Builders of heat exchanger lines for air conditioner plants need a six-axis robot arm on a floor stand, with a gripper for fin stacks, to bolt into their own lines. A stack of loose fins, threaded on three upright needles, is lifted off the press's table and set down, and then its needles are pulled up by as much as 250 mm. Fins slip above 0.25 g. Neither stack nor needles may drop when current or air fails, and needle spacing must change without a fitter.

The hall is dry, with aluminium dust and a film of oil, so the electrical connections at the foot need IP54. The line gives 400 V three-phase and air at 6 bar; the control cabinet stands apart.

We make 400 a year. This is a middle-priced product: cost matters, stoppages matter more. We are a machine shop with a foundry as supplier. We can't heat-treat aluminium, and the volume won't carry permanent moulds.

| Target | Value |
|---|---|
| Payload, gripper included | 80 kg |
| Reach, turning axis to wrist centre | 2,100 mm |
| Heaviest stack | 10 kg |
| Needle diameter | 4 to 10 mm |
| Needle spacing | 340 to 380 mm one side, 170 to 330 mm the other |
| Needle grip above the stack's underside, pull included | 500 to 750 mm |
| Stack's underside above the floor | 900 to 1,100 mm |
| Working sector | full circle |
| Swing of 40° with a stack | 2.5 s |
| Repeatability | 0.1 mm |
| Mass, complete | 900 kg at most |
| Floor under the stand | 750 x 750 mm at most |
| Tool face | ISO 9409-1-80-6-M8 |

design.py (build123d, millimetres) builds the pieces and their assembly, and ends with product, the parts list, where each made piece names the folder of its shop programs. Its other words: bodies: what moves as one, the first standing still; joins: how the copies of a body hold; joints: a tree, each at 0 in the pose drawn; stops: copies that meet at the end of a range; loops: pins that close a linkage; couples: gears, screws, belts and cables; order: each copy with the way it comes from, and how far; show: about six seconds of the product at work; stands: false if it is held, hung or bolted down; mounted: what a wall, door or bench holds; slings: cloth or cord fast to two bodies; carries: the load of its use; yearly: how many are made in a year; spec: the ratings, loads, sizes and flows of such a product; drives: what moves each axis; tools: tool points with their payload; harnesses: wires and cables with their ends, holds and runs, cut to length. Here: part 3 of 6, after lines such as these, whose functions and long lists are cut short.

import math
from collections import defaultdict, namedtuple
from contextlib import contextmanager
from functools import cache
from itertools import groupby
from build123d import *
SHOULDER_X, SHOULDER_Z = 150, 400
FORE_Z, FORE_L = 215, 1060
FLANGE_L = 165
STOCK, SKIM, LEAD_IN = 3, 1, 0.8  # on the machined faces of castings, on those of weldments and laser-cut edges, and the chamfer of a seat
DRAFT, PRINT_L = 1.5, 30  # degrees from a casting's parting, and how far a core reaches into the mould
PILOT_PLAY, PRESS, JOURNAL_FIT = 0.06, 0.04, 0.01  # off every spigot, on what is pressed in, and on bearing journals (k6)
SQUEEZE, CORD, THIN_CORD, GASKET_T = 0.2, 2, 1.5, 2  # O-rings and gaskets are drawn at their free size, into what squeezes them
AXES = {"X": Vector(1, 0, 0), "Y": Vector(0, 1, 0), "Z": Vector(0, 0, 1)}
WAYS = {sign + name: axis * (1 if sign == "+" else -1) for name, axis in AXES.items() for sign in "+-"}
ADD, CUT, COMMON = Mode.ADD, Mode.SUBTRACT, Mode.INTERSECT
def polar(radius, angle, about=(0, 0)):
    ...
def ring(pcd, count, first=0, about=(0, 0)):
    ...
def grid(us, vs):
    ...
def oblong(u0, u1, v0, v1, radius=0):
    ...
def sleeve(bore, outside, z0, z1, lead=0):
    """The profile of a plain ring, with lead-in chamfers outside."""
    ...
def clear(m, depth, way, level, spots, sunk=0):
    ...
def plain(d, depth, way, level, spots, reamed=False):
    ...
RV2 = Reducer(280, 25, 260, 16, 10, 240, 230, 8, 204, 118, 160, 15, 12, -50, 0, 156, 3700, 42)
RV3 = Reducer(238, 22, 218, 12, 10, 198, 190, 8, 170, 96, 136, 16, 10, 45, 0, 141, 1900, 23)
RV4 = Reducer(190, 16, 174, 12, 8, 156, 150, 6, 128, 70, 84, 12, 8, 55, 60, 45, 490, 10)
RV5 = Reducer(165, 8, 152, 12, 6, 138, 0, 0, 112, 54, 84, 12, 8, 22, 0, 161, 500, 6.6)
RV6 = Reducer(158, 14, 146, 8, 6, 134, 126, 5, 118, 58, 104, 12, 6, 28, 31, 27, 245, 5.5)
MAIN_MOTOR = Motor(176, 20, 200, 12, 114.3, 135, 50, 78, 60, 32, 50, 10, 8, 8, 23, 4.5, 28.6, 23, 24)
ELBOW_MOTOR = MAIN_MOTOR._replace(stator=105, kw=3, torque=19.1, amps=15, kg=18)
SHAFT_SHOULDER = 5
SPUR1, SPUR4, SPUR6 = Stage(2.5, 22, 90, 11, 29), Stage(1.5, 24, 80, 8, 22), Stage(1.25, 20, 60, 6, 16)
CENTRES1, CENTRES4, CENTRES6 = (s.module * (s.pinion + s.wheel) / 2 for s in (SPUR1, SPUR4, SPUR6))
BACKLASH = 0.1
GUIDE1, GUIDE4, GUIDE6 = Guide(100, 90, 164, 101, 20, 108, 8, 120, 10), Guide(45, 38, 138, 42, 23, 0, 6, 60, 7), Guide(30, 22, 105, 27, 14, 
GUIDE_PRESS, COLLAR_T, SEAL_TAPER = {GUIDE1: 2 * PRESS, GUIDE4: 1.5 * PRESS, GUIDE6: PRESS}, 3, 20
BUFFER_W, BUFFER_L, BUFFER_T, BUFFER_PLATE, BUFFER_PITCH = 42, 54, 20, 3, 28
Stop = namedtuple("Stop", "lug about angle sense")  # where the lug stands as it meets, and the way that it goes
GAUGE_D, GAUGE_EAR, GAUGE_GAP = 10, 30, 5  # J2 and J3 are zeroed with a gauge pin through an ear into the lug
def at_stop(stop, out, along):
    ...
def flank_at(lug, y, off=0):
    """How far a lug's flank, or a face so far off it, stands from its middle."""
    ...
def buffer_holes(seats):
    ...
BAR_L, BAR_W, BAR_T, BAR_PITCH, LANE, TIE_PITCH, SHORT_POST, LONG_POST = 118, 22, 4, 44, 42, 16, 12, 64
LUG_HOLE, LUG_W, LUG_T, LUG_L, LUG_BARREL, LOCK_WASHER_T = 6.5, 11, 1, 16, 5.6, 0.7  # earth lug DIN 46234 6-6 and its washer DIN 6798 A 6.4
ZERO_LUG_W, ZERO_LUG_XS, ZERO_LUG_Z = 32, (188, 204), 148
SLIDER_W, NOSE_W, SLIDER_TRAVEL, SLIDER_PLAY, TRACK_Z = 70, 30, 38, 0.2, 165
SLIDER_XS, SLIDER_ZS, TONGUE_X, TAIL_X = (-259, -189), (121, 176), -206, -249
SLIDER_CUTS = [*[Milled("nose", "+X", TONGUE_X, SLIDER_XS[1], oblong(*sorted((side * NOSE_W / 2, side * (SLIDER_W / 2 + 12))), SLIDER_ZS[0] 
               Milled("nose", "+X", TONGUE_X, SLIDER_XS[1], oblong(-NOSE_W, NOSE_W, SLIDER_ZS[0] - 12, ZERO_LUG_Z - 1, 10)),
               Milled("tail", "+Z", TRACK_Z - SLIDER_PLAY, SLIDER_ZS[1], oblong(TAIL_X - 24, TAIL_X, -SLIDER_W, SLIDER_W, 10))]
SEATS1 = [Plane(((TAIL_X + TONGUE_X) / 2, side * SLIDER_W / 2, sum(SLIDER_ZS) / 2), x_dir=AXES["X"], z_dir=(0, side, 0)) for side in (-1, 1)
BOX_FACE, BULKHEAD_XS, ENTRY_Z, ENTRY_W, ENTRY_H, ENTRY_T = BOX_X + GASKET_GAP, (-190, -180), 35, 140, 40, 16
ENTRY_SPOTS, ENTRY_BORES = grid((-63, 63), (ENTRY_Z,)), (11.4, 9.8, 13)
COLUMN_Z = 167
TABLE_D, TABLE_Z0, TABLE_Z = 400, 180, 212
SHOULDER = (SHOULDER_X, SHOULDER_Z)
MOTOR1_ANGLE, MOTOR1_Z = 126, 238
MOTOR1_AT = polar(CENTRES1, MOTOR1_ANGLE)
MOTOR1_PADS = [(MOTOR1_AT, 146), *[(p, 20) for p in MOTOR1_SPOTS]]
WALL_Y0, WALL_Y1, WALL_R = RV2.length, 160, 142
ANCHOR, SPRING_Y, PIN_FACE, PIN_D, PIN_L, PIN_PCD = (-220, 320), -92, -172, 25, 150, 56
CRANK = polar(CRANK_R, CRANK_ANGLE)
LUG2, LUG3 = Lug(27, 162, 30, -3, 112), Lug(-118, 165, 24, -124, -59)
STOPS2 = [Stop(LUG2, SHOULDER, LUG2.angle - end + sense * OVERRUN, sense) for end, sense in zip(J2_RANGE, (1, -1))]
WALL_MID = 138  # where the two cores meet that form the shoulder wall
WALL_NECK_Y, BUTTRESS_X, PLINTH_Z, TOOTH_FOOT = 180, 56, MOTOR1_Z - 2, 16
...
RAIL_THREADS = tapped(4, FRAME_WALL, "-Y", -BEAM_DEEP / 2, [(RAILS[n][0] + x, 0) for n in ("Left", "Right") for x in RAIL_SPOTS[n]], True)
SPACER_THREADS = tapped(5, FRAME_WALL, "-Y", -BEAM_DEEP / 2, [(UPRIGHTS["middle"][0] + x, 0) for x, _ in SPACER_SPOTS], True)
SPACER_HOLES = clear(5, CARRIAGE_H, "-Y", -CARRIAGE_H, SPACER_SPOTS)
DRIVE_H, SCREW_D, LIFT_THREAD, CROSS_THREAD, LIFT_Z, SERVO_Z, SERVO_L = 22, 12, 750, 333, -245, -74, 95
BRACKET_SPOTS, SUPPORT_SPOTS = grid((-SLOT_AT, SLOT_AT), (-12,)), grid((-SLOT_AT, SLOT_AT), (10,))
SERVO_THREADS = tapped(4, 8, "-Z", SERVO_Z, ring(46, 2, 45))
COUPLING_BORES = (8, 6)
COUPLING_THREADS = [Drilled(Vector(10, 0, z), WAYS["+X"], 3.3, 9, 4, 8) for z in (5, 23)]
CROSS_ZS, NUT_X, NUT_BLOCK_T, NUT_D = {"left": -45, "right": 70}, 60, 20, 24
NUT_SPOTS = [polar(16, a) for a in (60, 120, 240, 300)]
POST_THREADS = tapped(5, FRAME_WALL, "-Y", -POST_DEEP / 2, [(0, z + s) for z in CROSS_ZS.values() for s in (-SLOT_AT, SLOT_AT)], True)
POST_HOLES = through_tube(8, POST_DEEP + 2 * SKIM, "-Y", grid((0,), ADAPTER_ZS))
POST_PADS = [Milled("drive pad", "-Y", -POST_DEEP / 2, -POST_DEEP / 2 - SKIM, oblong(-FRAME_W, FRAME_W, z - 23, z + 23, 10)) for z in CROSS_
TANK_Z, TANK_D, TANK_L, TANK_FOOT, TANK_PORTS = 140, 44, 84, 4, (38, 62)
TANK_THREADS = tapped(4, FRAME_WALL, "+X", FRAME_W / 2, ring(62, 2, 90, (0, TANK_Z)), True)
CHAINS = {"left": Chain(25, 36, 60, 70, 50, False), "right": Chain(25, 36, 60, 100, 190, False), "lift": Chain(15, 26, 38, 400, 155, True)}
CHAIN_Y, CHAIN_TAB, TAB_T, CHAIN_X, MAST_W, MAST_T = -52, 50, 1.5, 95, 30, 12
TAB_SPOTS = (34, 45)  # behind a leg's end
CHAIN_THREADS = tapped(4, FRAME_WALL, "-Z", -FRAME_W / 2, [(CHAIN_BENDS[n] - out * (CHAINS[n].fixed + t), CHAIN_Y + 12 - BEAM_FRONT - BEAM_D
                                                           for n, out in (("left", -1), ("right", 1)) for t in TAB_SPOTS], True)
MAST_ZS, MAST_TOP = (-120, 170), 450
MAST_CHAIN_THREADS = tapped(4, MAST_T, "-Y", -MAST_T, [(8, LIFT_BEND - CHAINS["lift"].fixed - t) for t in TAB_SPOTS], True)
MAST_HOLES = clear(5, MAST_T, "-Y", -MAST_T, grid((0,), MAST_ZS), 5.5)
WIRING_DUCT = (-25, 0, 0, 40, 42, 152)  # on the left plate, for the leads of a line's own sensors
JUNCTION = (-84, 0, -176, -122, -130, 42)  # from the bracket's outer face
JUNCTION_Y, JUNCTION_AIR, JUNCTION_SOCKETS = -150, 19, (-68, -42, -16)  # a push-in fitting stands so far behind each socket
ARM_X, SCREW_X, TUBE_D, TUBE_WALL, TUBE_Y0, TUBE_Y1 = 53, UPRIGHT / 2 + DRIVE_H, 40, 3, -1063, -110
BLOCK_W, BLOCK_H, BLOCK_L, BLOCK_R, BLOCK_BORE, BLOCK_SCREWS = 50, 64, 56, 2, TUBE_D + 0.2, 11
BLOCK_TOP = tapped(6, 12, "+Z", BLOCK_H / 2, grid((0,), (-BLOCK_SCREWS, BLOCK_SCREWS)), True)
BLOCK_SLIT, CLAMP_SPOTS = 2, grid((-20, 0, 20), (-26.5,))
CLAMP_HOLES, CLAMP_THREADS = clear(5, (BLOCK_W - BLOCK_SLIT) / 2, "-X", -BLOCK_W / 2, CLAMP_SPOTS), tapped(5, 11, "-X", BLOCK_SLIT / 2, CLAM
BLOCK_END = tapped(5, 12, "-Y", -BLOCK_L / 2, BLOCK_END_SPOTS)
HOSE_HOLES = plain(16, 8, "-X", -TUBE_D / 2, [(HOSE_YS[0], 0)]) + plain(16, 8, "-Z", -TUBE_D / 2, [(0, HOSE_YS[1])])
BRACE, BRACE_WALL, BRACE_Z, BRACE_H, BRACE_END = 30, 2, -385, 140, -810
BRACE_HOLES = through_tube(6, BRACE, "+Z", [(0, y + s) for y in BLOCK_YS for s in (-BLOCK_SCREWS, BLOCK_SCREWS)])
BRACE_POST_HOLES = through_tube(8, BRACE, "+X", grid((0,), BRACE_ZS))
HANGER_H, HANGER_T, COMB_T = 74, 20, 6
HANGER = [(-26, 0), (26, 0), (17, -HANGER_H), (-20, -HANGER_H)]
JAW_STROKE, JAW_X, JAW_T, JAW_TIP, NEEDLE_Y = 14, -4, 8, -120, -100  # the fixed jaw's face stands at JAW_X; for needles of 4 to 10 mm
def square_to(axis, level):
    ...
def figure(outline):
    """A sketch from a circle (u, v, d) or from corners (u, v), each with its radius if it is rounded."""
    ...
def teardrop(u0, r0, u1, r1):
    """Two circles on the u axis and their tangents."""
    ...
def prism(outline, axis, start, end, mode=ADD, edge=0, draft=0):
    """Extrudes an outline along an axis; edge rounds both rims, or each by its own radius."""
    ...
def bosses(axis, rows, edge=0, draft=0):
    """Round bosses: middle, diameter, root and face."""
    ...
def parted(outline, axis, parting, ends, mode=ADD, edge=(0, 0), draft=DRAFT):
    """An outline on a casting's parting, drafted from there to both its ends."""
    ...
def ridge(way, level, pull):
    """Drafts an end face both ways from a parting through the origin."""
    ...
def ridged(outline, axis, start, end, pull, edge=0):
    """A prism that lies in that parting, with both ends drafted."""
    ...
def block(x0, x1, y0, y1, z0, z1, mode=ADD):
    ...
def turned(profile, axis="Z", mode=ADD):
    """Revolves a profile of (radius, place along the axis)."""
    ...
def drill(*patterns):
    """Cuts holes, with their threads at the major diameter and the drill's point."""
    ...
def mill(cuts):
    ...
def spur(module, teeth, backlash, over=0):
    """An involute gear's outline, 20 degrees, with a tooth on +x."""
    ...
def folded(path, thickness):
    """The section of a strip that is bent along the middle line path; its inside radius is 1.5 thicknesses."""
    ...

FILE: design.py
def make_stop_slider():
    with BuildPart() as slider:
        block(*SLIDER_XS, -SLIDER_W / 2, SLIDER_W / 2, *SLIDER_ZS)
        mill(SLIDER_CUTS)
        drill(buffer_holes(SEATS1))
    return slider.part


def stop_block(stop, *rows, mode=ADD):
    """A lug, tooth or pocket through outlines of (out, along) at several levels of y."""
    loft([square_to("Y", y) * figure([(*at_stop(stop, *corner), 4) for corner in corners]) for y, corners in rows], ruled=True, mode=mode)


def stop_lug(lug, about, *rows):
    """Rows of y, inner and outer radius, and what the foot spreads."""
    stop_block(Stop(lug, about, lug.angle, 1), *[(y, [p[:2] for p in oblong(inner, outer, -flank_at(lug, y) - foot, flank_at(lug, y) + foot)]) for y, inner, outer, foot in rows])


def stop_tooth(stop, *rows):
    """Rows of y, the seat's inner and outer radius, and the corners of the tooth's back."""
    stop_block(stop, *[(y, [(inner, flank_at(stop.lug, y, BUFFER_T)), (outer, flank_at(stop.lug, y, BUFFER_T)), *back]) for y, inner, outer, *back in rows])


def radial_bar(about, angle, root, top, wide, radius):
    return Pos(*about) * Rot(0, 0, angle) * figure(oblong(root, top, -wide / 2, wide / 2, radius))


def gauge_ear(about, lug, angle, rim, root):
    prism(radial_bar(about, angle, rim - 12, lug.out + GAUGE_EAR / 2, GAUGE_EAR, 6), "Y", root, lug.tip + GAUGE_GAP, draft=DRAFT)


@cache
def shoulder_wall():
    """With the J2 stops. It stands between two cores, whose boxes draw along y."""
    with BuildPart() as wall:
        buttress = [(BUTTRESS_X, TABLE_Z - 4), (205, TABLE_Z - 4), (280, 276, 60), (285, SHOULDER_Z), (277, 529, 120), (109, 539), (BUTTRESS_X, SHOULDER_Z)]  # cups the J2 motor
        prism(buttress, "Y", WALL_MID + 2, WALL_Y1 + 42, draft=DRAFT)
        for hollow, floor in (((*SHOULDER, 246), WALL_MID), ([(92, 200), (184, 200), (224, 270, 6), (SHOULDER_X, 258, 60), (92, 276, 6)], WALL_NECK_Y)):
            prism(hollow, "Y", WALL_Y1 + 43, floor, CUT, draft=DRAFT)
        parted([(44, TABLE_Z0 + 2), (206, TABLE_Z0 + 2, 10), (284, 268, 60), (SHOULDER_X + WALL_R - 2, SHOULDER_Z), (44, SHOULDER_Z)], "Y", WALL_MID, (WALL_Y0 + 2, WALL_Y1 - 4), edge=(5, 5))
        parted((*SHOULDER, 2 * WALL_R + 1), "Y", WALL_MID, (WALL_Y0 - STOCK, WALL_Y1 - 2), edge=(0, 8))
        prism((*SHOULDER, 234), "Y", WALL_Y1 - 10, WALL_Y1 + STOCK, draft=DRAFT)
        gauge_ear(SHOULDER, LUG2, LUG2.angle, WALL_R, LUG2.tip + GAUGE_GAP + GAUGE_EAR)
        back, ahead = STOPS2
        tip, root = LUG2.tip + 1 - 2 * BUFFER_L, WALL_Y0 + 3
        with BuildPart() as teeth:
            stop_tooth(back, (tip, 138, 197, (196, 59), (164, 69), (132, 72)), (root, 124, 203, (201, 66), (150, 106), (94, 112)))  # its back stands out behind the arm
            stop_block(back, *[(y, [p[:2] for p in oblong(inner, outer, toe, 58)]) for y, inner, outer, toe in ((tip + 4, 187, 196, 44), (root, 185.5, 202, -44))])  # gusset outside the lug's way
            stop_tooth(ahead, (tip, 139, 197, (197, 66), (139, 62)), (root, 130, 200, (200, 92), (114, 92)))  # on the turntable, clear of the J1 seal
            stop_block(ahead, *[(y, [p[:2] for p in oblong(130, 198, flank_at(LUG2, y, BUFFER_T) - foot, 80)])
                                for y, foot in ((LUG2.tip + 1.5, -0.5), (root, TOOTH_FOOT))])  # its foot spreads into the wall, behind the buffers
            prism((*SHOULDER, RV2.od + 8), "Y", tip - 1, WALL_Y0 - STOCK - 1, CUT, draft=0.5)
        stop_block(back, *[(y, [(90, -104), (118 - d, -100), (205 - d, -48), (205 - d, 68 - d), (152 - d, 109 - d), (62, 132 - d), (50, 110)]) for y, d in ((WALL_Y0 - 1, 0), (WALL_Y1 - 3, 1.5))])
        prism((*SHOULDER, MAIN_MOTOR.pilot - 2 * STOCK), "Y", WALL_Y1 + 10, WALL_Y0, CUT, draft=DRAFT)
        prism((*SHOULDER, RV2.spigot - 2 * STOCK), "Y", WALL_Y0 - 10, WALL_Y0 + RV2.lip - 2, CUT, draft=DRAFT)
    return wall.part


def spring_cheek(y0, y1):
    """One cheek of the gas spring's bracket, so thick at the pin."""
    (x, z), grow = ANCHOR, (ANCHOR[1] - TABLE_Z0) * math.tan(math.radians(DRAFT))
    with BuildPart() as cheek:
        prism([(x - 45, 214, 6), (-170, 200), (-134, TABLE_Z0), (-112, TABLE_Z0), (-113, 211), (-150, 228, 40), (x + 45, 282, 60), (x + 42, z + 42, 40), (x - 41, z + 42, 41)], "Y", y0 - 9, y1 + 9)
        prism(oblong(x - 80, 0, y0 - grow, y1 + grow), "Z", TABLE_Z0, z + 50, COMMON, draft=DRAFT)
        fillet([edge for face in cheek.faces() if abs(face.normal_at().Y) > 0.9 for edge in face.edges() if edge.center().Z > TABLE_Z + 3], 4)
    return cheek.part


def arm_slope():
    """The turntable's front falls away, to make room for the lower arm."""
    with BuildPart() as slope:
        prism([(120, TABLE_Z + 2), (154, 203), (210, TABLE_Z0 + 3), (210, TABLE_Z + 2)], "Y", -156, 0)
        split(bisect_by=Plane((0, -2, TABLE_Z), z_dir=(0, 1, -math.tan(math.radians(DRAFT)))), keep=Keep.BOTTOM)
    return slope.part

@cache
def column_outside():
    """Parted at the turntable's underside."""
    with BuildPart() as column:
        prism([(60, 110), (150, 43), (209, 43, 12), (209, 207, 30), (-31, 207), (-20, 130)], "Z", TABLE_Z0, TABLE_Z, draft=DRAFT)  # foot of the shoulder wall
        turned([(0, COLUMN_Z - STOCK), (160, COLUMN_Z - STOCK), (161, TABLE_Z0, 5), (TABLE_D / 2, TABLE_Z0), (TABLE_D / 2 - 1, TABLE_Z, 6), (70, TABLE_Z), (66, TABLE_Z + 5), (0, TABLE_Z + 5)])
        prism([(*p, 24) for p in ring(251, 4, MOTOR1_ANGLE + 45, MOTOR1_AT)], "Z", TABLE_Z0, PLINTH_Z, draft=DRAFT)
        bosses("Z", [(p, d + 1, MOTOR1_Z - 4, MOTOR1_Z + STOCK) for p, d in MOTOR1_PADS], draft=DRAFT)
        prism((*MOTOR1_AT, PINION_ROOM + 2 * PINION_WALL + 1), "Z", TABLE_Z0, COLUMN_Z - STOCK, draft=DRAFT)  # closes the gear case round the pinion
        add([Solid.extrude(square_to("Y", WALL_MID) * figure(WALL_TOE), (back, y - WALL_MID, 0)) for y, back in TOE_ENDS])
        add(shoulder_wall())
        bosses("Z", [(spot, 17, TABLE_Z - 1, TABLE_Z + SHORT_POST) for spot in TABLE_BAR_SPOTS], draft=DRAFT)  # keep the tie bar's holes out of the grease
        add([spring_cheek(PIN_FACE - 2, SPRING_Y - 45.5), spring_cheek(SPRING_Y + 45.5, SPRING_Y + 73)])
        x = ANCHOR[0]
        prism([(x - 39, 217), (-170, 203), (-135, 186), (-135, 208), (-170, 226), (x - 38, 238)], "Y", PIN_FACE + 6, SPRING_Y + 66)  # web between the cheeks
        loft([square_to("Z", z) * figure(oblong(-180 + lean, front, PIN_FACE - 9 + lean, PIN_FACE + 14, 2)) for z, front, lean in ((TABLE_Z, -142, 0), (284, -168, 2))])  # rib on the near cheek
        prism(RIM_NOTCH, "Z", TABLE_Z + 2, NOTCH_Z, CUT, draft=DRAFT)  # for the tool conduit
        for x in (-PAD_X, PAD_X):
            prism(oblong(x - 18, x + 18, PAD_Y - STOCK - 0.5, -158, 4), "Z", TABLE_Z0, 218, draft=DRAFT, edge=(0, 3))
        root, tip, half = *ZERO_LUG_XS, ZERO_LUG_W / 2  # lug with the J1 zero, which meets the stop
        prism([(150, -half - 34), (root - 4, -half - 0.5, 6), (tip, -half - 0.5, 3), (tip, half + 0.5, 3), (root - 4, half + 0.5, 6), (150, half + 34)], "Z", TABLE_Z0, COLUMN_Z + 0.5, draft=DRAFT)
        prism(oblong(root, tip - 0.5, -half, half, 3), "Z", COLUMN_Z + 1, ZERO_LUG_Z, draft=DRAFT)
        prism(oblong(150, tip, -half - 0.5, half + 0.5, 3), "Z", TABLE_Z0, TABLE_Z0 + 16, draft=DRAFT)
        add(arm_slope(), mode=CUT)
    return column.part


@cache
def gear_room():
    """The core of the J1 gears, with its prints."""
    with BuildPart() as room:
        top, low = GEAR_ROOM_Z, COLUMN_Z - STOCK
        turned([(0, low - PRINT_L), (116, low - PRINT_L), (119, low), (118, top, 3), (53, top), (52.5, TABLE_Z + 5), (50, TABLE_Z + 5 + PRINT_L), (0, TABLE_Z + 5 + PRINT_L)])
        prism((*MOTOR1_AT, 62), "Z", COLUMN_Z + 10, MOTOR1_Z + PRINT_L, draft=DRAFT)
    return room.part


@cache
def column_casting():
    with BuildPart() as column:
        add(column_outside())
        add(gear_room(), mode=CUT)
    return column.part


def make_column():
    with BuildPart() as column:
        add(column_casting())
        mill(COLUMN_CUTS)
        drill(COLUMN_TOOLING, *COLUMN_HOLES.values())
    return column.part


def arm_section(z, rear, front, near, far, back, hollow=False):
    """One row of the lower arm's skin, or of the room inside it, drafted both ways from the parting."""
    wall, chord, back = (ARM_WALL, ARM_CHORD, back) if hollow else (0, 0, 0)
    bold, fine = (max(min(radius, (far - near) / 4) - wall, 4) for radius in (22, 14))
    side = [(chord + abs(y - ARM_PARTING) * math.tan(math.radians(DRAFT)), y, radius) for y, radius in ((near + wall, bold), (ARM_PARTING, 0), (far - back, fine))]
    return square_to("Z", z) * figure([(front - inset, y, radius) for inset, y, radius in side] + [(rear + inset, y, radius) for inset, y, radius in side[::-1]])


def head_plate(mode):
    """The head's disc, and its tongue under the J3 stop lug."""
    parted((*HEAD, 2 * HEAD_R + 1), "Y", ARM_PARTING, (HEAD_Y - 6, HEAD_FACE - 6), mode, (8, 0))
    prism([(-128, 800), (-124, 664, 30), (10, 680, 40), (40, 760)], "Y", -128, HEAD_FACE - STOCK, mode, draft=DRAFT)


def spring_ears(mode):
    parted((*CRANK, PIN_FLANGE + 2), "Y", ARM_PARTING, (PIN_FACE - STOCK, EAR_YS[0]), mode, (0, 4))
    prism((*CRANK, 68), "Y", HUB_FACE + 2, EAR_YS[1], mode, (0, 4), DRAFT)


@cache
def lower_arm_outside():
    """Parted at the middle of its walls, with one core."""
    with BuildPart() as arm:
        loft([arm_section(*row) for row in ARM_ROWS])
        prism([(-HUB_R - 1, -HUB_R - 1, HUB_R), (HUB_R + 1, -HUB_R - 1, HUB_R), (158, 70, 100), (60, 150, 60), (-HUB_R - 1, 110, 100)], "Y", HUB_FACE, -3, draft=DRAFT)  # hub plate
        head_plate(ADD)
        bosses("Y", [(at, rv.carrier + 23, y - 14, y + PILOT_L + STOCK) for at, y, rv in ARM_PILOTS.values()], draft=DRAFT)  # carrier pilots
        spring_ears(ADD)
        stop_lug(LUG2, (0, 0), (HUB_FACE + 2, 104, 184, 10), (LUG2.root + 1, 105, 183, 10), (LUG2.root + 7, 120, 182.8, 0), (76, 141, 181.3, 0), (LUG2.tip, 143, 180.5, 0))
        stop_lug(LUG3, HEAD, (LUG3.root - 5, 128, 202, 14), (LUG3.root + 10, 142, 188, 0), (LUG3.tip, 143.5, 186.5, 0))
        bosses("Y", [((x, z), 28.5, y + 9, y) for x, y, z in ((114, -183, 142), (-98, -243, 668), (38, -243, 672))], 2, DRAFT)  # for dress clamps
    return arm.part


@cache
def arm_prints():
    """Where the core leaves the lower arm, at the arch and at the scoop."""
    with BuildPart() as prints:
        parted(ARCH, "Y", ARM_PARTING, (HUB_FACE, -196 - PRINT_L))
        parted(SCOOP, "Y", ARM_PARTING, (ARM_PARTING + 2, -239 - PRINT_L))
    return prints.part


@cache
def arm_room():
    with BuildPart() as rib:
        prism(RIB, "Y", HUB_FACE + 8, SPRING_Y - 4, draft=DRAFT)
        slant = Plane((ARCH[-3][0], 0, ARCH[-3][1]), x_dir=AXES["Y"], z_dir=(-1, 0, 1))
        extrude(slant * figure([(RIB_Y, 300), (RIB_Y, -2, RIB_SWEEP), (-300, -2), (-300, 300)]), 300, both=True, mode=CUT)
    with BuildPart() as room:
        add(arm_prints())
        prism([(HUB_FACE + 1, 184), (HUB_FACE + 1, 340), (-58, 340)], "X", -200, 200, CUT)  # leaves the far wall whole
        loft([arm_section(*row, hollow=True) for row in ARM_ROWS[:10]])
        prism(EYE_ROOM, "Y", *EAR_YS, edge=8)
        add(rib.part, mode=CUT)
        head_plate(CUT)
        spring_ears(CUT)
        for spot in ARM_BAR_SPOTS[0]:
            prism((*spot, 23), "Y", HUB_FACE, ARM_BARS[0][2] - STOCK, CUT, draft=DRAFT)
    return room.part


@cache
def lower_arm_casting():
    with BuildPart() as arm:
        add(lower_arm_outside())
        add(arm_room(), mode=CUT)
    return arm.part


def make_lower_arm():
    with BuildPart() as arm:
        add(lower_arm_casting())
        mill(ARM_CUTS)
        drill(*ARM_HOLES.values())
    return arm.part


@cache
def elbow_outside():
    """Parted at y = 0."""
    with BuildPart() as elbow:
        parted(TUB_SIDE, "Y", 0, (ELBOW_NEAR, MOTOR3_Y - 4), edge=(6, 6))
        parted((0, 0, 2 * BARREL_R + 4), "Y", 0, (ELBOW_NEAR - 4, MOTOR3_Y - 2), edge=(4, 12))
        prism(oblong(-90.5, 90.5, -90.5, 90.5, 20), "Y", 2, MOTOR3_Y + STOCK, draft=DRAFT)
        ridged((*J4_AT, 2 * NOSE_R), "X", 188, NOSE_X + STOCK + 2, "Y", (14, 0))
        with BuildPart():
            prism(HAUNCH, "Z", FORE_Z - NOSE_R - 1, TUB_FLOOR + 4)
            prism((*J4_AT, 2 * NOSE_R), "X", 0, NOSE_X, COMMON)
        prism(oblong(MOTOR4_X - 12, SEAT4_X + 6, FORE_Z - 48, FORE_Z + 48, 8), "Y", 30, 124, draft=DRAFT, edge=(0, 5))
        prism(oblong(215, 277, 189, 247, 6), "Y", -90, ELBOW_PAD_Y - STOCK, draft=DRAFT)
        prism(oblong(238, 322, 268, 308, 6), "Y", -40, ELBOW_PAD_Y - STOCK, draft=DRAFT)
        prism((258, 156, 36), "Y", -60, ELBOW_NEAR - 2, edge=(0, 2), draft=DRAFT)  # boss of the grease plug
        back, ahead = STOPS3
        tip, floor = LUG3.tip + 1 - BUFFER_L, LUG3.tip + GAUGE_GAP
        stop_block(back, *[(y, [(139 - d, -30), (192 + d, -30), (192 + d, flank_at(LUG3, y, BUFFER_T)), (139 - d, flank_at(LUG3, y, BUFFER_T))]) for y, d in ((floor, 0), (tip, 1.5))],
                   mode=CUT)  # the backward stop lies in a pocket of the tub's corner
        stop_tooth(back, (tip, 142, 188, (188, 66), (142, 66)), (ELBOW_NEAR + 4, 141, 189, (189, 76), (141, 76)))
        stop_tooth(ahead, (tip, 128, 187, (184, 62), (108, 92)), (0, 120, 190, (187, 66), (98, 100)))
        gauge_ear((0, 0), LUG3, GAUGE3_ANGLE, BARREL_R, 0)
        prism((0, 0, RV3.od + 13), "Y", -120, SEAT3_Y - STOCK, CUT, draft=DRAFT)
        prism((0, 0, RV3.spigot - 2 * STOCK), "Y", SEAT3_Y - 6, SEAT3_Y + RV3.lip - 2, CUT, draft=DRAFT)
        parted((0, 0, ELBOW_MOTOR.pilot - 2 * STOCK - 1.5), "Y", 0, (-30, 30), CUT, draft=-DRAFT)
    return elbow.part


@cache
def tub_room():
    """The core of the cable tub, of its hand hole and of the pocket under it, with their prints."""
    with BuildPart() as room:
        inside = ELBOW_NEAR + TUB_WALL
        parted(TUB_ROOM, "Y", 0, (inside, 124 + PRINT_L), edge=(6, 0))
        prism(oblong(-76, 6, 126, 216, 12), "Y", inside - 2, LUG3.tip + GAUGE_GAP + TUB_WALL + 2, CUT, draft=DRAFT)  # round the pocket of the backward stop
        block(TUB_BAR[0] - 12, TUB_BAR[0] + 12, inside - 2, MOTOR3_Y - 4, 130, TUB_FLOOR, CUT)  # level seat of the tie bar's posts
        prism(oblong(111, 173, 165, 235, 12), "Y", inside + 10, ELBOW_NEAR - PRINT_L, draft=DRAFT)
        parted((*GUSSET_AT, GUSSET_CORE), "Y", 0, (inside + 10, MOTOR3_Y), edge=(8, 0))
        (x, z), half = GUSSET_AT, GUSSET_CORE / 2 + 3
        add(prism(oblong(x - half, x + half, z - half, TUB_FLOOR + 24, 14), "Y", MOTOR3_Y - 4, MOTOR3_Y + 2 * PRINT_L, Mode.PRIVATE, draft=DRAFT) - elbow_outside())
    return room.part


@cache
def nose_room():
    """The core of the J4 reducer's seat, with its print; its tail rests in the tub's core."""
    with BuildPart() as room:
        face, seat, floor = (RV4.od + 8) / 2, RV4.spigot / 2 - STOCK, GUIDE4.od / 2 + STOCK
        turned([(0, 215), (floor, 215), (floor, 249), (seat, 249), (seat, SEAT4_X + STOCK), (face, SEAT4_X + STOCK), (face, NOSE_X + 2 * PRINT_L), (0, NOSE_X + 2 * PRINT_L)], "X")
        ridge("+X", NOSE_X + 2 * PRINT_L - 1, "Y")
    return Pos(0, *J4_AT) * room.part


@cache
def elbow_casting():
    with BuildPart() as elbow:
        add(elbow_outside())
        add([tub_room(), nose_room()], mode=CUT)
    return elbow.part


def make_elbow_housing():
    with BuildPart() as elbow:
        add(elbow_casting())
        mill(ELBOW_CUTS)
        drill(*ELBOW_HOLES.values())
    return elbow.part


@cache
def forearm_tube_casting():
    with BuildPart() as tube:
        turned(TUBE_SKIN + TUBE_ROOM, "X")
    return tube.part


def make_forearm_tube():
    with BuildPart() as tube:
        add(forearm_tube_casting())
        mill(TUBE_CUTS)
        drill(*TUBE_HOLES.values())
        drill(TUBE_SPOT_FACES)
    return tube.part


@cache
def fork_outside():
    """Parted at z = 0. The crotch and the rims of the belt rooms lie against cores, and stay flat."""
    with BuildPart() as tine:
        loft([square_to("Y", y) * teardrop(x, tip, FORE_L, end) for y, x, tip, end in (
            (TINE_IN - 1, TINE_X + 10, TINE_TIP + 22, TINE_END + 4), (119, TINE_X + 8, TINE_TIP + 14, TINE_END + 3), (TINE_OUT + STOCK, TINE_X, TINE_TIP, TINE_END))])
        ridge("-Y", TINE_IN, "Z")
    with BuildPart() as fork:
        loft([square_to("X", x) * figure(oblong(-w / 2, w / 2, -h / 2, h / 2, r)) for x, w, h, r in NECK_ROWS])
        ridge("-X", NECK_END, "Z")
        prism(oblong(-ROOT_W / 2, ROOT_W / 2, -ROOT_H / 2, ROOT_H / 2, 30), "X", ROOT_X, CROTCH_X, edge=(12, 0))
        prism(oblong(HATCH_X0 - 2, HATCH_X1 + 3, -HATCH_W / 2 - 2, HATCH_W / 2 + 2, 24), "Z", 20, HATCH_FACE + STOCK, draft=DRAFT)
        split(bisect_by=square_to("X", CROTCH_FACE), keep=Keep.BOTTOM)
        add([tine.part, tine.part.mirror(Plane.XZ)])
    return fork.part


@cache
def belt_room(side):
    """Its core box draws along y."""
    with BuildPart() as room:
        prism(teardrop(TINE_X, TINE_TIP - TINE_RIM, FORE_L, TINE_END - TINE_RIM), "Y", side * (TINE_OUT + STOCK + 1), side * (TINE_SEAT + STOCK), draft=DRAFT)
        block(600, CROTCH_X + 6, side * TINE_IN, side * BELT_FLOOR, -100, 100, CUT)
        prism((*ROLLER_PIVOT, ROLLER_BOSS + 1), "Y", side * TINE_SEAT, side * (ROLLER_SEAT + STOCK), CUT, draft=DRAFT)
        if side < 0:
            prism((FORE_L, 0, RV5.od + 40), "Y", -TINE_SEAT, SEAT5_Y - STOCK, CUT, draft=30)  # land of the J5 reducer
    return room.part


@cache
def motor_room():
    """With the ways through neck and crotch. Its core box parts at y = 0, with a loose piece for the web."""
    with BuildPart() as room:
        prism(oblong(-MOTOR_SEAT - 1, MOTOR_SEAT + 1, -73, 130, 28), "X", HATCH_X0 + 14, CROTCH_X - 14)
        parted(oblong(HATCH_X0 + 13, CROTCH_X - 13, -74, HATCH_FACE + STOCK + 8), "Y", 0, (-120, 120), COMMON)
        for _, side, x in WRIST_MOTORS:
            prism((x, 0, MOTOR_PAD), "Y", side * (MOTOR_SEAT + 4), side * (MOTOR_SEAT - 2), CUT, draft=DRAFT)
        turned([(0, NECK_END - 4), (45, NECK_END - 4), (45, NECK_WEB + STOCK), (74, NECK_WEB + STOCK), (72, 650), (0, 650)], "X")
        prism((0, 0, CROTCH_HOLE), "X", CROTCH_X - 20, CROTCH_X + 5)
        x, z = FORK_BRIDGE  # a slotted web to tie the harnesses to
        web = figure(oblong(x - 14, x + 14, -80, 80)) - [figure(oblong(x - 7, x + 7, k * FORK_LANE - 5, k * FORK_LANE + 5, 3)) for k in (-1.5, -0.5, 0.5, 1.5)]
        prism(web, "Z", z - 8, z, CUT)
    return room.part


@cache
def fork_casting():
    with BuildPart() as fork:
        add(fork_outside())
        add([belt_room(-1), belt_room(1), motor_room()], mode=CUT)
    return fork.part


def make_fork():
    with BuildPart() as fork:
        add(fork_casting())
        mill(FORK_CUTS)
        drill(FORK_DRAINS, *FORK_HOLES.values())
    return fork.part


def hood_dome(inset, mode=ADD):
    prism(oblong(HATCH_X0 + 10 + inset, HATCH_X1 - 10 - inset, inset - 103, 103 - inset, 26 - inset), "Z", ROOT_TOP - STOCK, ROOT_TOP + HOOD_H - inset,
          mode, edge=(0, 10 - inset), draft=12)


@cache
def motor_hood_casting():
    with BuildPart() as hood:
        prism(oblong(HATCH_X0, HATCH_X1, -HATCH_W / 2, HATCH_W / 2, 22), "Z", ROOT_TOP - STOCK, ROOT_TOP + HOOD_WALL, draft=3)
        hood_dome(0)
        for x in (HATCH_X0 + 2, HATCH_X1 - 6):  # ribs along the flange's unscrewed ends
            prism(oblong(x, x + 4, -86, 86, 1.5), "Z", ROOT_TOP + HOOD_WALL - 1, ROOT_TOP + HOOD_WALL + 3, draft=8)
        hood_dome(HOOD_WALL, CUT)
    return hood.part


def make_motor_hood():
    with BuildPart() as hood:
        add(motor_hood_casting())
        mill(HOOD_CUTS)
        drill(HOOD_HOLES)
    return hood.part


@cache
def wrist_body_casting():
    """Parted at z = 0, with no core."""
    with BuildPart() as body:
        ridged((0, 0, RV6.od), "X", 53, SEAT6_X + STOCK + 2, "Z", (8, 0))
        ridged((0, 0, RV5.carrier + 12), "Y", CHEEK_Y - PILOT_L - STOCK - 1, -25, "Z", (0, 5))  # cheek on the J5 reducer
        parted(oblong(0, 62, -49, -26), "Z", 0, (-52, 52))
        ridged((0, 0, 84), "Y", 22.5, CASING_Y + STOCK + 1, "Z", (5, 0))  # gear casing
        parted(oblong(0, 72, 24, 76, 14), "Z", 0, (-29, 29), edge=(12, 12))
        ridged((CENTRES6, 0, 22), "X", WRIST_PORT_X, -30, "Z")
        parted(oblong(STEM_XS[0] - STOCK - 1, 62, -30, 20), "Z", 0, (-44, 44))  # seat of stem and funnel
    return body.part


def make_wrist_body():
    with BuildPart() as body:
        add(wrist_body_casting())
        mill(WRIST_CUTS)
        drill(*WRIST_HOLES.values())
    return body.part


def make_sheet(sheet):
    """A plate, cover or bent bracket."""
    with BuildPart() as piece:
        prism(folded(sheet.outline, sheet.bent) if sheet.bent else sheet.outline, sheet.axis, sheet.start, sheet.end)
        for window in sheet.windows:
            prism(window, sheet.axis, sheet.start, sheet.end, CUT)
        if sheet.holes:
            drill(sheet.holes)
    return piece.part


def box_tube(w, h, wall, axis, start, end):
    prism(oblong(-w / 2, w / 2, -h / 2, h / 2, 2 * wall), axis, start, end)
    prism(oblong(wall - w / 2, w / 2 - wall, wall - h / 2, h / 2 - wall, wall), axis, start, end, CUT)


def make_pedestal_leg():
    with BuildPart() as leg:
        box_tube(LEG, LEG, LEG_WALL, "Z", 0, LEG_L)
    return leg.part


def make_pedestal_beam(for_duct):
    with BuildPart() as beam:
        box_tube(BEAM, BEAM, BEAM_WALL, "Y", -BEAM_L / 2, BEAM_L / 2)
        if for_duct:
            drill(BEAM_HOLES)
    return beam.part


def sleeve_profile(name):
    bore, outside, length = SLEEVES[name]
    return sleeve(bore, outside, 0, length, 0.5)


def make_sleeve(name):
    with BuildPart() as piece:
        turned(sleeve_profile(name))
    return piece.part


def guide_profile(g):
    """A guide tube along z from its press seat. The seal's track never touches the bore that the seat is pressed into."""
    bore, fit, track = g.bore / 2, (g.seat + GUIDE_PRESS[g]) / 2, (g.od - PRESS) / 2
    nose = [(track, g.length - g.taper), (track - g.taper * math.tan(math.radians(SEAL_TAPER)), g.length), (bore, g.length)]
    if g.collar:
        return [(bore, -COLLAR_T), (g.collar / 2 - 0.5, -COLLAR_T), (g.collar / 2, 0.5 - COLLAR_T), (g.collar / 2, 0), (fit, 0), (fit, g.seat_l - 0.5), (track, g.seat_l), *nose]
    return [(bore, 0), (fit - 0.5, 0), (fit, 0.5), (fit, g.seat_l), (track, g.seat_l), *nose]


def make_guide_tube(guide):
    with BuildPart() as tube:
        turned(guide_profile(guide))
    return tube.part


def make_connector_housing():
    with BuildPart() as housing:
        prism(oblong(-21.5, 21.5, -46.5, 46.5, 4), "Z", 0, 4)
        prism(oblong(-21, 21, -36, 36, 5), "Z", 4, 26)
        prism(oblong(-17, 17, -31, 31, 2), "Z", -8, 0)
        for side in (-1, 1):  # locking levers
            prism([(-24, 8, 4), (24, 8, 4), (12, 40, 5), (-12, 40, 5)], "X", side * 21, side * 24)
        drill(clear(4, 4, "+Z", 4, SOCKET_SPOTS))
    return housing.part


def make_connector_insert():
    with BuildPart() as insert:
        prism(oblong(-16, 16, -29, 29, 2), "Z", -22, -8)
    return insert.part


def make_connector_hood():
    with BuildPart() as hood:
        prism([(-36, 26), (36, 26), (36, 62, 10), (22, 82, 6), (-22, 82, 6), (-36, 62, 10)], "X", -21, 21, edge=3)
        prism(ring(33, 6), "Z", 82, 94)
        prism((0, 0, 27), "Z", 94, HOOD_L, edge=(0, 4))
    return hood.part


def make_battery_board():
    with BuildPart() as board:
        block(-BOARD_W / 2, BOARD_W / 2, -BOARD_H / 2, BOARD_H / 2, 0, BOARD_T)
        drill(plain(BOARD_HOLE, 2, "+Z", BOARD_T, BOARD_SPOTS), plain(2.64, 2, "+Z", BOARD_T, HOLDER_PEGS))
    return board.part


def hub_cover():
    outline = figure((0, 0, HUB_COVER_D)) - figure((*CRANK, 72))
    return Sheet(outline, "Y", HUB_FACE - HUB_COVER_T, HUB_FACE, holes=clear(5, HUB_COVER_T, "-Y", HUB_FACE - HUB_COVER_T, HUB_COVER_SPOTS))


def tine_cover(thickness=COVER_T):
    return Sheet(teardrop(TINE_X, TINE_TIP, FORE_L, TINE_END), "Z", 0, thickness, holes=clear(4, thickness, "+Z", thickness, TINE_SPOTS))


def tine_gasket():
    return tine_cover(GASKET_T)._replace(windows=[teardrop(TINE_X, TINE_TIP - TINE_RIM, FORE_L, TINE_END - TINE_RIM)])


def make_earth_lug():
    with BuildPart() as lug:
        prism((0, 0, LUG_W), "Z", 0, LUG_T)
        block(0, LUG_L, -LUG_BARREL / 2, LUG_BARREL / 2, 0, LUG_T)
        prism((0, (LUG_BARREL + LUG_T) / 2, LUG_BARREL), "X", LUG_L - 6, LUG_L)
        prism((0, (LUG_BARREL + LUG_T) / 2, LUG_BARREL - 2 * LUG_T), "X", LUG_L - 6, LUG_L, CUT)
        prism((0, 0, LUG_HOLE), "Z", 0, LUG_T, CUT)
    return lug.part


def make_tie_mount():
    with BuildPart() as mount:
        prism(oblong(-10, 10, -10, 10, 2), "Z", 0, 1.5)
        block(-5, 5, -3, 3, 1.5, MOUNT_H)
        block(-3, 3, -4, 4, 1.5, MOUNT_H - 1.2, CUT)
    return mount.part


def make_grommet():
    with BuildPart() as grommet:
        turned([(6, -3), (14, -3, 2), (14, 0), (11, 0), (11, COVER_T), (14, COVER_T), (14, COVER_T + 3, 2), (10, COVER_T + 3), (5, GROMMET_L), (2.6, GROMMET_L), (2.6, GROMMET_L - 6),
                (3.5, GROMMET_L - 7)])
    return grommet.part

def make_head_cover():
    _, (r0, _), (r1, high), (rim, _) = HEAD_COVER_INSIDE
    shift = HEAD_COVER_T * math.tan(math.atan2(high, r1 - r0) / 2)
    with BuildPart() as cover:
        turned([*HEAD_COVER_INSIDE, (rim, high - HEAD_COVER_T), (r1 + shift, high - HEAD_COVER_T), (r0 + shift, -HEAD_COVER_T), (0, -HEAD_COVER_T)])
        drill(HEAD_COVER_HOLES)
    return cover.part


def make_spring_head():
    with BuildPart() as head:
        prism(SPRING_HEAD, "Y", -SPRING_HEAD_W / 2, SPRING_HEAD_W / 2)
        prism((0, 0, BUSH[1]), "Y", -SPRING_HEAD_W / 2, SPRING_HEAD_W / 2, CUT)
        mill(SPRING_HEAD_CUTS)
        drill(SPRING_HEAD_HOLES, CHARGE_WINDOW)
    return head.part


def make_gas_spring_barrel():
    r, foot, rod, guide = BARREL_D / 2, (FOOT_D - 0.1) / 2, ROD_D / 2 + 0.04, BARREL_END - ROD_GUIDE
    with BuildPart() as barrel:
        turned([(0, BARREL_FOOT), (foot - 1, BARREL_FOOT), (foot, BARREL_FOOT + 1), (foot, SPRING_HEAD_L + 1), (r, SPRING_HEAD_L + 1), (r, BARREL_END),
                (rod, BARREL_END), (rod, guide), (BARREL_BORE / 2, guide), (BARREL_BORE / 2, BARREL_FOOT + FOOT_L), (0, BARREL_FOOT + FOOT_L)], "X")
        prism((CHARGE_X, 0, 10), "Z", foot, foot - 3, CUT)  # the valve's plug
        prism(ring(3.5, 6, 0, (CHARGE_X, 0)), "Z", foot - 3, foot - 6, CUT)
        for start, end in ((85, 99), (167, 173)):  # bands
            turned(sleeve(BARREL_D - 2, BARREL_D + 2, start, end, 0.5), "X")
    return barrel.part


def make_gas_spring_rod():
    r, cap, mouth, piston = SHROUD_D / 2, SPRING_L - 62, BARREL_END - 8, BARREL_END - ROD_GUIDE - SPRING_TRAVEL[1]
    with BuildPart() as rod:
        turned([(0, piston - 8), (BARREL_BORE / 2 - 0.04, piston - 8), (BARREL_BORE / 2 - 0.04, piston), (ROD_D / 2, piston), (ROD_D / 2, cap - 5), (r - 3, cap - 5),
                (r - 3, mouth), (r - 1, mouth), (r - 1, cap, 4), (18, cap), (18, SPRING_L - 18), (0, SPRING_L - 18)], "X")
        turned(sleeve(SHROUD_D - 4, SHROUD_D + 3, mouth + 5, mouth + 23, 1), "X")  # wiper collar
        prism((SPRING_L, 0, 54), "Y", -23, 23)
        prism((SPRING_L, 0, PIN_D + 0.02), "Y", -23, 23, CUT)
    return rod.part


def pinion_profile(p):
    bore, seat, tip = p.motor.shaft / 2, p.motor.shaft_l + 1, p.stage.module * (p.stage.pinion / 2 + 1)
    return [(bore + 0.5, SHAFT_SHOULDER), (p.hub / 2, SHAFT_SHOULDER), (p.hub / 2, p.start), (tip, p.start), (tip, p.end - 1), (tip - 1, p.end),
            (p.recess / 2, p.end), (p.recess / 2, seat), (bore, seat), (bore, SHAFT_SHOULDER + 0.5)]


def hobbed(stage, start, end):
    prism(figure((0, 0, stage.module * (stage.pinion + 4))) - spur(stage.module, stage.pinion, BACKLASH, 0.2), "Z", start, end + 1, CUT)


def make_pinion(p):
    with BuildPart() as pinion:
        turned(pinion_profile(p))
        hobbed(p.stage, p.start, p.end)
        block(0, p.motor.shaft / 2 + p.keyway, -p.motor.key / 2, p.motor.key / 2, 0, p.end, CUT)
    return pinion.part


def key_slot(key):
    with BuildSketch() as slot:
        with Locations((0, key.middle)):
            SlotOverall(key.length, key.width, rotation=90)
    prism(slot.sketch, "X", key.floor, JOURNAL_R, CUT)


def make_cross_shaft():
    with BuildPart() as shaft:
        turned(CROSS_PROFILE)
        key_slot(MITRE_KEY)
        key_slot(PULLEY_KEY)
        drill(MITRE_END, PULLEY_END)
    return shaft.part


def make_j6_pinion_shaft():
    neck, start, end = PINION6_NECK
    with BuildPart() as shaft:
        turned(PINION6_PROFILE)
        turned(sleeve(neck, 30, start, end), mode=CUT)
        hobbed(SPUR6, *PINION6)
        key_slot(MITRE_KEY)
        drill(MITRE_END)
    return shaft.part


def make_trunnion():
    with BuildPart() as trunnion:
        turned(TRUNNION_PROFILE)
        prism((0, 0, CLIP_GROOVE[0]), "Z", CENTRES6 + CLIP_X, CENTRES6 + CLIP_X + CLIP_GROOVE[1], CUT)
        drill(TRUNNION_HOLES)
    return trunnion.part


def funnel_outline():
    top, neck = HORN_Z + HORN_R, STEM_BORE / 2
    with BuildSketch() as outline:
        with BuildLine():
            Polyline((HORN_X, -top), (STEM_XS[0], -top), (STEM_XS[0], top), (HORN_X, top))
            ThreePointArc((HORN_X, top), (HORN_X - HORN_R, HORN_Z), (HORN_X, neck))
            ThreePointArc((HORN_X, neck), (HORN_X + neck, 0), (HORN_X, -neck))
            ThreePointArc((HORN_X, -neck), (HORN_X - HORN_R, -HORN_Z), (HORN_X, -top))
        make_face()
    return outline.sketch


def make_cable_funnel():
    with BuildPart() as funnel:
        prism(funnel_outline(), "Y", -FUNNEL_W / 2, FUNNEL_W / 2)
        drill(FUNNEL_HOLES)
    return funnel.part


def make_slip_ring_stem():
    with BuildPart() as stem:
        turned(STEM_PROFILE)
        mill(STEM_CUTS)
    return stem.part


def make_tool_flange():
    with BuildPart() as flange:
        turned(FLANGE_PROFILE)
        drill(*FLANGE_HOLES.values())
    return flange.part


def make_spring_pin():
    with BuildPart() as pin:
        turned(PIN_PROFILE)
        drill(PIN_HOLES)
    return pin.part


def make_adapter_plate():
    with BuildPart() as plate:
        add(make_sheet(ADAPTER))
        mill(ADAPTER_CUTS)
    return plate.part


def frame_section(deep):
    """The outside and the inside of the frame's extrusions, with u along y."""
    return (oblong(-deep / 2 - SKIM, deep / 2, -FRAME_W / 2, FRAME_W / 2, FRAME_WALL),
            oblong(FRAME_WALL - deep / 2, deep / 2 - FRAME_WALL, FRAME_WALL - FRAME_W / 2, FRAME_W / 2 - FRAME_WALL))


def post_section():
    return [[(v, u, radius) for u, v, radius in outline] for outline in frame_section(POST_DEEP)]


def frame_blank(section, axis, start, end):
    with BuildPart() as blank:
        for outline, mode in zip(section, (ADD, CUT)):
            prism(outline, axis, start, end, mode)
    return blank.part


def make_frame_beam():
    with BuildPart() as beam:
        add(frame_blank(frame_section(BEAM_DEEP), "X", -FRAME_L / 2, FRAME_L / 2))
        mill(RAIL_SEAT)
        drill(RAIL_THREADS, SPACER_THREADS, CHAIN_THREADS, SWITCH_THREADS)
    return beam.part


def make_frame_post():
    with BuildPart() as post:
        add(frame_blank(post_section(), "Z", POST_Z0, POST_Z1))
        mill(POST_PADS)
        drill(POST_THREADS, POST_HOLES, TANK_THREADS)
    return post.part


def make_rail_stop():
    with BuildPart() as stop:
        prism(STOP_SECTION, "X", *STOP_ENDS)
        drill(STOP_HOLE)
    return stop.part


def make_limit_switch():
    with BuildPart() as switch:
        prism(oblong(-SWITCH_W / 2, SWITCH_W / 2, 0, SWITCH_W, 1), "Y", *SWITCH_YS)
        bosses("Y", [((0, SWITCH_W / 2), 8, SWITCH_YS[1], SWITCH_YS[1] + 12)])
        drill(clear(3, SWITCH_W, "+Z", SWITCH_W, grid((0,), SWITCH_SCREWS)))
    return switch.part


def make_rail(name):
    with BuildPart() as rail:
        half = [(7.5, 0), (7.5, 6), (5.5, 8), (5.5, 10), (7.5, 12), (7.5, 14), (6.5, RAIL)]
        prism(half + [(-y, z) for y, z in half[::-1]], "X", 0, RAILS[name][1])
        drill(clear(4, RAIL, "+Z", RAIL, grid(RAIL_SPOTS[name], (0,)), RAIL_SINK))
    return rail.part


def make_carriage():
    with BuildPart() as carriage:
        block(-20, 20, -17, 17, 4.3, CARRIAGE_H)
        block(-30.7, 30.7, -16.5, 16.5, 4.8, CARRIAGE_H - 1)
        half = [(7.55, 0), (7.55, 6.02), (5.55, 8.02), (5.55, 9.98), (7.55, 11.98), (7.55, RAIL + 0.05)]
        prism(half + [(-y, z) for y, z in half[::-1]], "X", -40, 40, CUT)
        drill(CARRIAGE_HOLES)
    return carriage.part


def upright_section():
    """A 50 x 50 aluminium profile with two slots in each side."""
    half = UPRIGHT / 2
    side = [(half, 1.5 - half)]
    for middle in (-SLOT_AT, SLOT_AT):
        side += [(half - d, middle - w) for w, d in T_SLOT] + [(half - d, middle + w) for w, d in T_SLOT[::-1]]
    side.append((half, half - 1.5))
    return [(x * c - y * s, x * s + y * c) for c, s in ((1, 0), (0, 1), (-1, 0), (0, -1)) for x, y in side]


def make_upright():
    with BuildPart() as upright:
        prism(upright_section(), "Z", UPRIGHT_Z0, UPRIGHT_Z1)
        prism(UPRIGHT_CORE, "Z", UPRIGHT_Z0, UPRIGHT_Z1, CUT)
        drill(UPRIGHT_HOLES, *BRACE_THREADS.values())
    return upright.part


def make_slot_nut():
    with BuildPart() as nut:
        half = [(2.9, -0.5), (2.9, -2), (5, -2), (5, -5.4), (3.5, -6.5)]
        prism(half + [(-y, z) for y, z in half[::-1]], "X", -7, 7)
        prism((0, 0, 5), "Z", -8, 0, CUT)
    return nut.part


def make_spacer_block():
    with BuildPart() as spacer:
        block(-SPACER_L / 2, SPACER_L / 2, -CARRIAGE_H, 0, -SPACER_W / 2, SPACER_W / 2)
        drill(SPACER_HOLES)
    return spacer.part


def make_ball_screw(thread):
    r, stub = SCREW_D / 2, COUPLING_BORES[1] / 2
    with BuildPart() as screw:
        turned([(0, -44), (stub, -44), (stub, -32), (4, -32), (4, 0), (r, 0), (r, thread), (4, thread), (4, thread + 16), (0, thread + 16)])
    return screw.part


def make_ball_nut():
    with BuildPart() as nut:
        turned([(SCREW_D / 2 + 0.04, -8), (20, -8), (20, 0), (NUT_D / 2, 0), (NUT_D / 2, 27), (SCREW_D / 2 + 0.04, 27)])
        block(-15, 15, -30, 30, -10, 30, COMMON)
        drill([h._replace(depth=8) for h in clear(4, 8, "+Z", 0, NUT_SPOTS)])
    return nut.part


def make_drive_bracket():
    with BuildPart() as bracket:
        block(-DRIVE_H, DRIVE_H - 0.5, -21, 21, SERVO_Z, -0.05)
        block(-15, 30, -30, 30, SERVO_Z + 8, -24, CUT)
        turned([(0, SERVO_Z), (15, SERVO_Z), (15, SERVO_Z + 4), (13, SERVO_Z + 4), (13, -30), (4.04, -30), (4.04, 0), (0, 0)], mode=CUT)
        drill(clear(5, 2 * DRIVE_H, "+X", DRIVE_H, BRACKET_SPOTS, 5.5), SERVO_THREADS)
    return bracket.part


def make_screw_support():
    with BuildPart() as support:
        block(-DRIVE_H, DRIVE_H - 0.5, -21, 21, 0.5, 20)
        prism((0, 0, 8.08), "Z", 0, 20, CUT)
        drill(clear(5, 2 * DRIVE_H, "+X", DRIVE_H, SUPPORT_SPOTS, 5.5))
    return support.part


def make_lock_nut():
    with BuildPart() as nut:
        prism(ring(15, 6), "Z", 0, 4)
        prism((0, 0, 8), "Z", 0, 4, CUT)
    return nut.part


def make_coupling():
    with BuildPart() as coupling:
        turned(sleeve(COUPLING_BORES[1], 20, 0, 28, 0.5))
        prism((0, 0, COUPLING_BORES[0]), "Z", 0, 14, CUT)
        drill(COUPLING_THREADS)
    return coupling.part


def make_slide_servo():
    with BuildPart() as servo:
        prism(oblong(-20.5, 20.5, -20.5, 20.5, 3), "Z", -5, 0)
        prism(ring(41, 8, 22.5), "Z", -SERVO_L, -5)
        prism((0, 0, 29.9), "Z", 0, 2.5)
        prism((0, 0, 12), "Z", -SERVO_L - 10, -SERVO_L)
        turned([(0, 3), (4.04, 3), (4.04, -8), (10.5, -8), (10.5, -50), (0, -50)], mode=CUT)
        drill(clear(4, 5, "-Z", -5, ring(46, 2, 45)))
    return servo.part


def make_slide_servo_rotor():
    with BuildPart() as rotor:
        turned([(0, 24), (4, 24), (4, -8.05), (10, -8.05), (10, -49.95), (0, -49.95)])
    return rotor.part


def make_energy_chain(name):
    """The bend lies toward +x, the fixed leg on +y."""
    c, hand = CHAINS[name], 1 if name == "left" else -1

    def band(half):
        a, b = c.radius + half, c.radius - half
        return [(-c.fixed, a), (a, a, a - 0.01), (a, -a, a - 0.01), (-c.moving, -a), (-c.moving, -b), (b, -b, b - 0.01), (b, b, b - 0.01), (-c.fixed, b)]

    outer, inner = c.radius + c.high / 2, c.radius - c.high / 2
    pitch = c.radius * math.pi / 6
    pivots = [(polar(c.radius, a), a) for a in range(-75, 90, 30)]
    pivots += [((-pitch * (k + 0.5), side * c.radius), 90) for side, leg in ((1, c.fixed), (-1, c.moving)) for k in range(int(leg / pitch))]
    with BuildPart() as chain:
        prism(band(c.high / 2), "Z", -c.wide / 2, c.wide / 2)
        prism(band(c.high / 2 - TAB_T), "Z", TAB_T - c.wide / 2, c.wide / 2 - TAB_T, CUT)
        with Locations([Location((*at, 0), turn) for at, turn in pivots]):  # gaps between the links' cross bars
            Box(c.high + 2, pitch / 3, c.wide - 3 * TAB_T, mode=CUT)
        for leg, y in ((c.fixed, outer - TAB_T), (c.moving, -inner - TAB_T if c.inside else -outer)):
            block(-leg - CHAIN_TAB, -leg, y, y + TAB_T, -c.wide / 2, c.wide / 2)
            drill(clear(4, TAB_T, "+Y", y + TAB_T, [(-leg - t, hand * (8 if c.inside else 12)) for t in TAB_SPOTS]))
    return chain.part


def make_chain_mast():
    with BuildPart() as mast:
        block(-MAST_W / 2, MAST_W / 2, -MAST_T, 0, UPRIGHT_Z0, MAST_TOP)
        drill(MAST_HOLES, MAST_CHAIN_THREADS)
    return mast.part


def push_in_fittings(way, face, spots, hose):
    mouth = face + 12 * sum(WAYS[way])
    bosses(way[1], [(p, FITTING_D, face, mouth) for p in spots])
    drill(plain(hose, 11, way, mouth, spots))


def make_junction_box():
    x0, x1, y0, y1, z0, z1 = JUNCTION
    with BuildPart() as box:
        prism(oblong(x0, x1, y0, y1, 4), "Z", z0, z1, edge=2)
        bosses("Z", [((x, JUNCTION_Y), 17, z0, z0 - 12) for x in JUNCTION_SOCKETS] + [((JUNCTION_SOCKETS[2], JUNCTION_Y), 12, z1, z1 + 12)])
        fittings = grid(JUNCTION_SOCKETS, (JUNCTION_Y + JUNCTION_AIR,))
        push_in_fittings("-Z", z0, fittings, HOSE_D)
        push_in_fittings("+Z", z1, fittings[-1:], HOSE_D)
        drill(clear(4, -x0, "-X", x0, grid((JUNCTION_Y,), (-62, 2)), -x0 - 6))
    return box.part


def make_slip_ring_housing():
    face = -ADAPTER_T - RING_FLANGE_T
    with BuildPart() as housing:
        prism((0, 0, RING_FLANGE), "Y", -ADAPTER_T, face)
        prism((0, 0, RING_D), "Y", face, face - RING_L, edge=(0, 2))
        prism((0, 0, RING_SHAFT + 0.08), "Y", 0, face - RING_L + 4, CUT)
        prism((0, 0, RING_SHAFT + 4.08), "Y", face - 1.95, face - 8.05, CUT)
        push_in_fittings("+Z", RING_D / 2 - 1, [(0, RING_PORT_Y)], HOSE_D)
        bosses("Z", [((0, RING_PORT_Y), 12, 1 - RING_D / 2, -RING_D / 2 - 4)])  # gland of the leads
        drill(clear(4, RING_FLANGE_T, "-Y", face, [(h.at.X, h.at.Z) for h in RING_THREADS]))
    return housing.part


def make_slip_ring_shaft():
    """Along z like the stem, on whose flat its socket floats."""
    r, end, body = RING_SHAFT / 2, STEM_XS[2], FLANGE_L + ADAPTER_T + RING_FLANGE_T
    with BuildPart() as shaft:
        turned([(0, end - 10), (r, end - 10), (r, body + 2), (r + 2, body + 2), (r + 2, body + 8), (r, body + 8), (r, body + RING_L - 5), (0, body + RING_L - 5)])
        prism(figure((0, 0, STEM_D + 0.3)) & figure(oblong(-r, STEM_FLAT[0] + 0.1, -r, r)), "Z", end - 10, end + 0.5, CUT)
    return shaft.part


def make_air_reservoir():
    foot = FRAME_W / 2 + TANK_FOOT
    with BuildPart() as tank:
        prism(oblong(-12, 12, TANK_Z - 37, TANK_Z + 37, 4), "X", FRAME_W / 2, foot)
        prism((0, TANK_Z, TANK_D), "X", foot, foot + TANK_L, edge=(0, 4))
        push_in_fittings("+Z", TANK_Z + TANK_D / 2 - 1, [(foot + x, 0) for x in TANK_PORTS], HOSE_D)
        prism((0, TANK_Z, TANK_D - 3), "X", foot + 3, foot + TANK_L - 3, CUT)
        drill(plain(2.5, TANK_D / 2, "+Z", TANK_Z + TANK_D, [(foot + x, 0) for x in TANK_PORTS]))
        drill(clear(4, TANK_FOOT, "+X", foot, [(h.at.Y, h.at.Z) for h in TANK_THREADS]))
    return tank.part


def make_wiring_duct():
    x0, x1, y0, y1, z0, z1 = WIRING_DUCT
    with BuildPart() as duct:
        prism(oblong(x0, x1, y0, y1), "Z", z0, z1)
        prism(oblong(x0 + 1.5, x1 - 1.5, y0 + 1.5, y1 - 1.5), "Z", z0, z1, CUT)
        with Locations(*[((x0 + x1) / 2, (y0 + y1) / 2, z) for z in range(z0 + 11, z1, 22)]):
            Box(x1 - x0, y1 - y0 - 16, 6, mode=CUT)
    return duct.part


def make_entry_frame():
    x = BULKHEAD_XS[1]
    with BuildPart() as frame:
        prism(oblong(-ENTRY_W / 2, ENTRY_W / 2, ENTRY_Z - ENTRY_H / 2, ENTRY_Z + ENTRY_H / 2, 4), "X", x, x + ENTRY_T, edge=(0, 1))
        for lane, d in enumerate(ENTRY_BORES, -1):
            prism((lane * LANE, ENTRY_Z, d), "X", x, x + ENTRY_T, CUT)
        drill(clear(5, ENTRY_T, "+X", x + ENTRY_T, ENTRY_SPOTS))
    return frame.part


def make_valve_unit():
    x0, x1, y0, y1, z0, z1 = VALVE_BOX
    with BuildPart() as unit:
        prism(oblong(x0, x1, y0, y1, 4), "Z", z0, z1, edge=(0, 2))
        bosses("X", [((y, z0 + 17), 17, x0, x0 - 12) for y in VALVE_SOCKETS])
        for y, hose in zip(VALVE_FITTINGS, (HOSE_D, WRIST_HOSE_D)):
            push_in_fittings("-X", x0, [(y, z0 + 17)], hose)
        drill(clear(4, z1 - z0, "+Z", z1, [(h.at.X, h.at.Y) for h in VALVE_THREADS], z1 - z0 - 6))
    return unit.part


def make_bus_coupler():
    x0, x1, y0, y1, z0, z1 = COUPLER_BOX
    with BuildPart() as unit:
        prism(oblong(x0, x1, z0, z1, 4), "Y", y0, y1, edge=(0, 2))
        bosses("X", [((y0 + 24, z1 - 16), 12, x0, x0 - 10)])
        drill(clear(4, y1 - y0, "+Y", y1, [(h.at.X, h.at.Z) for h in COUPLER_THREADS], y1 - y0 - 6))
    return unit.part


def make_arm_tube(upper):
    with BuildPart() as tube:
        turned(sleeve(TUBE_D - 2 * TUBE_WALL, TUBE_D, TUBE_Y0, TUBE_Y1), "Y")
        if upper:
            drill(HOSE_HOLES)
    return tube.part


def make_tube_plug():
    r, rib = TUBE_D / 2 - TUBE_WALL - 1.2, TUBE_D / 2 - TUBE_WALL + PRESS  # the ribs, 38.5 across when free, are drawn as bent to the bore
    with BuildPart() as plug:
        turned([(0, -5), (TUBE_D / 2, -5, 2), (TUBE_D / 2, 0), (r, 0), (r, 13), (r - 1.6, 13), (r - 1.6, 0), (0, 0)])
        for z in range(3, 15, 3):
            turned(sleeve(2 * r - 1, 2 * rib, z - 0.9, z))
    return plug.part


def make_tube_block():
    with BuildPart() as piece:
        prism(oblong(-BLOCK_W / 2, BLOCK_W / 2, -BLOCK_H / 2, BLOCK_H / 2, BLOCK_R), "Y", -BLOCK_L / 2, BLOCK_L / 2)
        prism((0, 0, BLOCK_BORE), "Y", -BLOCK_L / 2, BLOCK_L / 2, CUT)
        block(-BLOCK_SLIT / 2, BLOCK_SLIT / 2, -BLOCK_L, BLOCK_L, -BLOCK_H, 0, CUT)
        drill(BLOCK_TOP, BLOCK_END, CLAMP_HOLES, CLAMP_THREADS)
    return piece.part


def make_brace_beam():
    with BuildPart() as beam:
        box_tube(BRACE, BRACE, BRACE_WALL, "Y", BRACE_END, UPRIGHT_Y + BRACE / 2)
        drill(BRACE_HOLES)
    return beam.part


def make_brace_post():
    with BuildPart() as post:
        box_tube(BRACE, BRACE, BRACE_WALL, "Z", BRACE_Z, BRACE_Z + BRACE_H)
        drill(BRACE_POST_HOLES)
    return post.part


def make_hanger():
    with BuildPart() as hanger:
        prism(HANGER, "X", -HANGER_T / 2, HANGER_T / 2)
        drill(clear(6, HANGER_H, "+Z", 0, grid((0,), (-BLOCK_SCREWS, BLOCK_SCREWS))))
    return hanger.part


def jaw_finger(face, side, root):
    """A finger with a bevelled tip and a V-notch for the needle."""
    edge = [(0, root), (0, NEEDLE_Y + 2.6), (1.5, NEEDLE_Y), (0, NEEDLE_Y - 2.6), (0, JAW_TIP + 12), (5, JAW_TIP), (JAW_T, JAW_TIP), (JAW_T, root)]
    prism([(face + side * x, y) for x, y in edge], "Z", 2, 30)
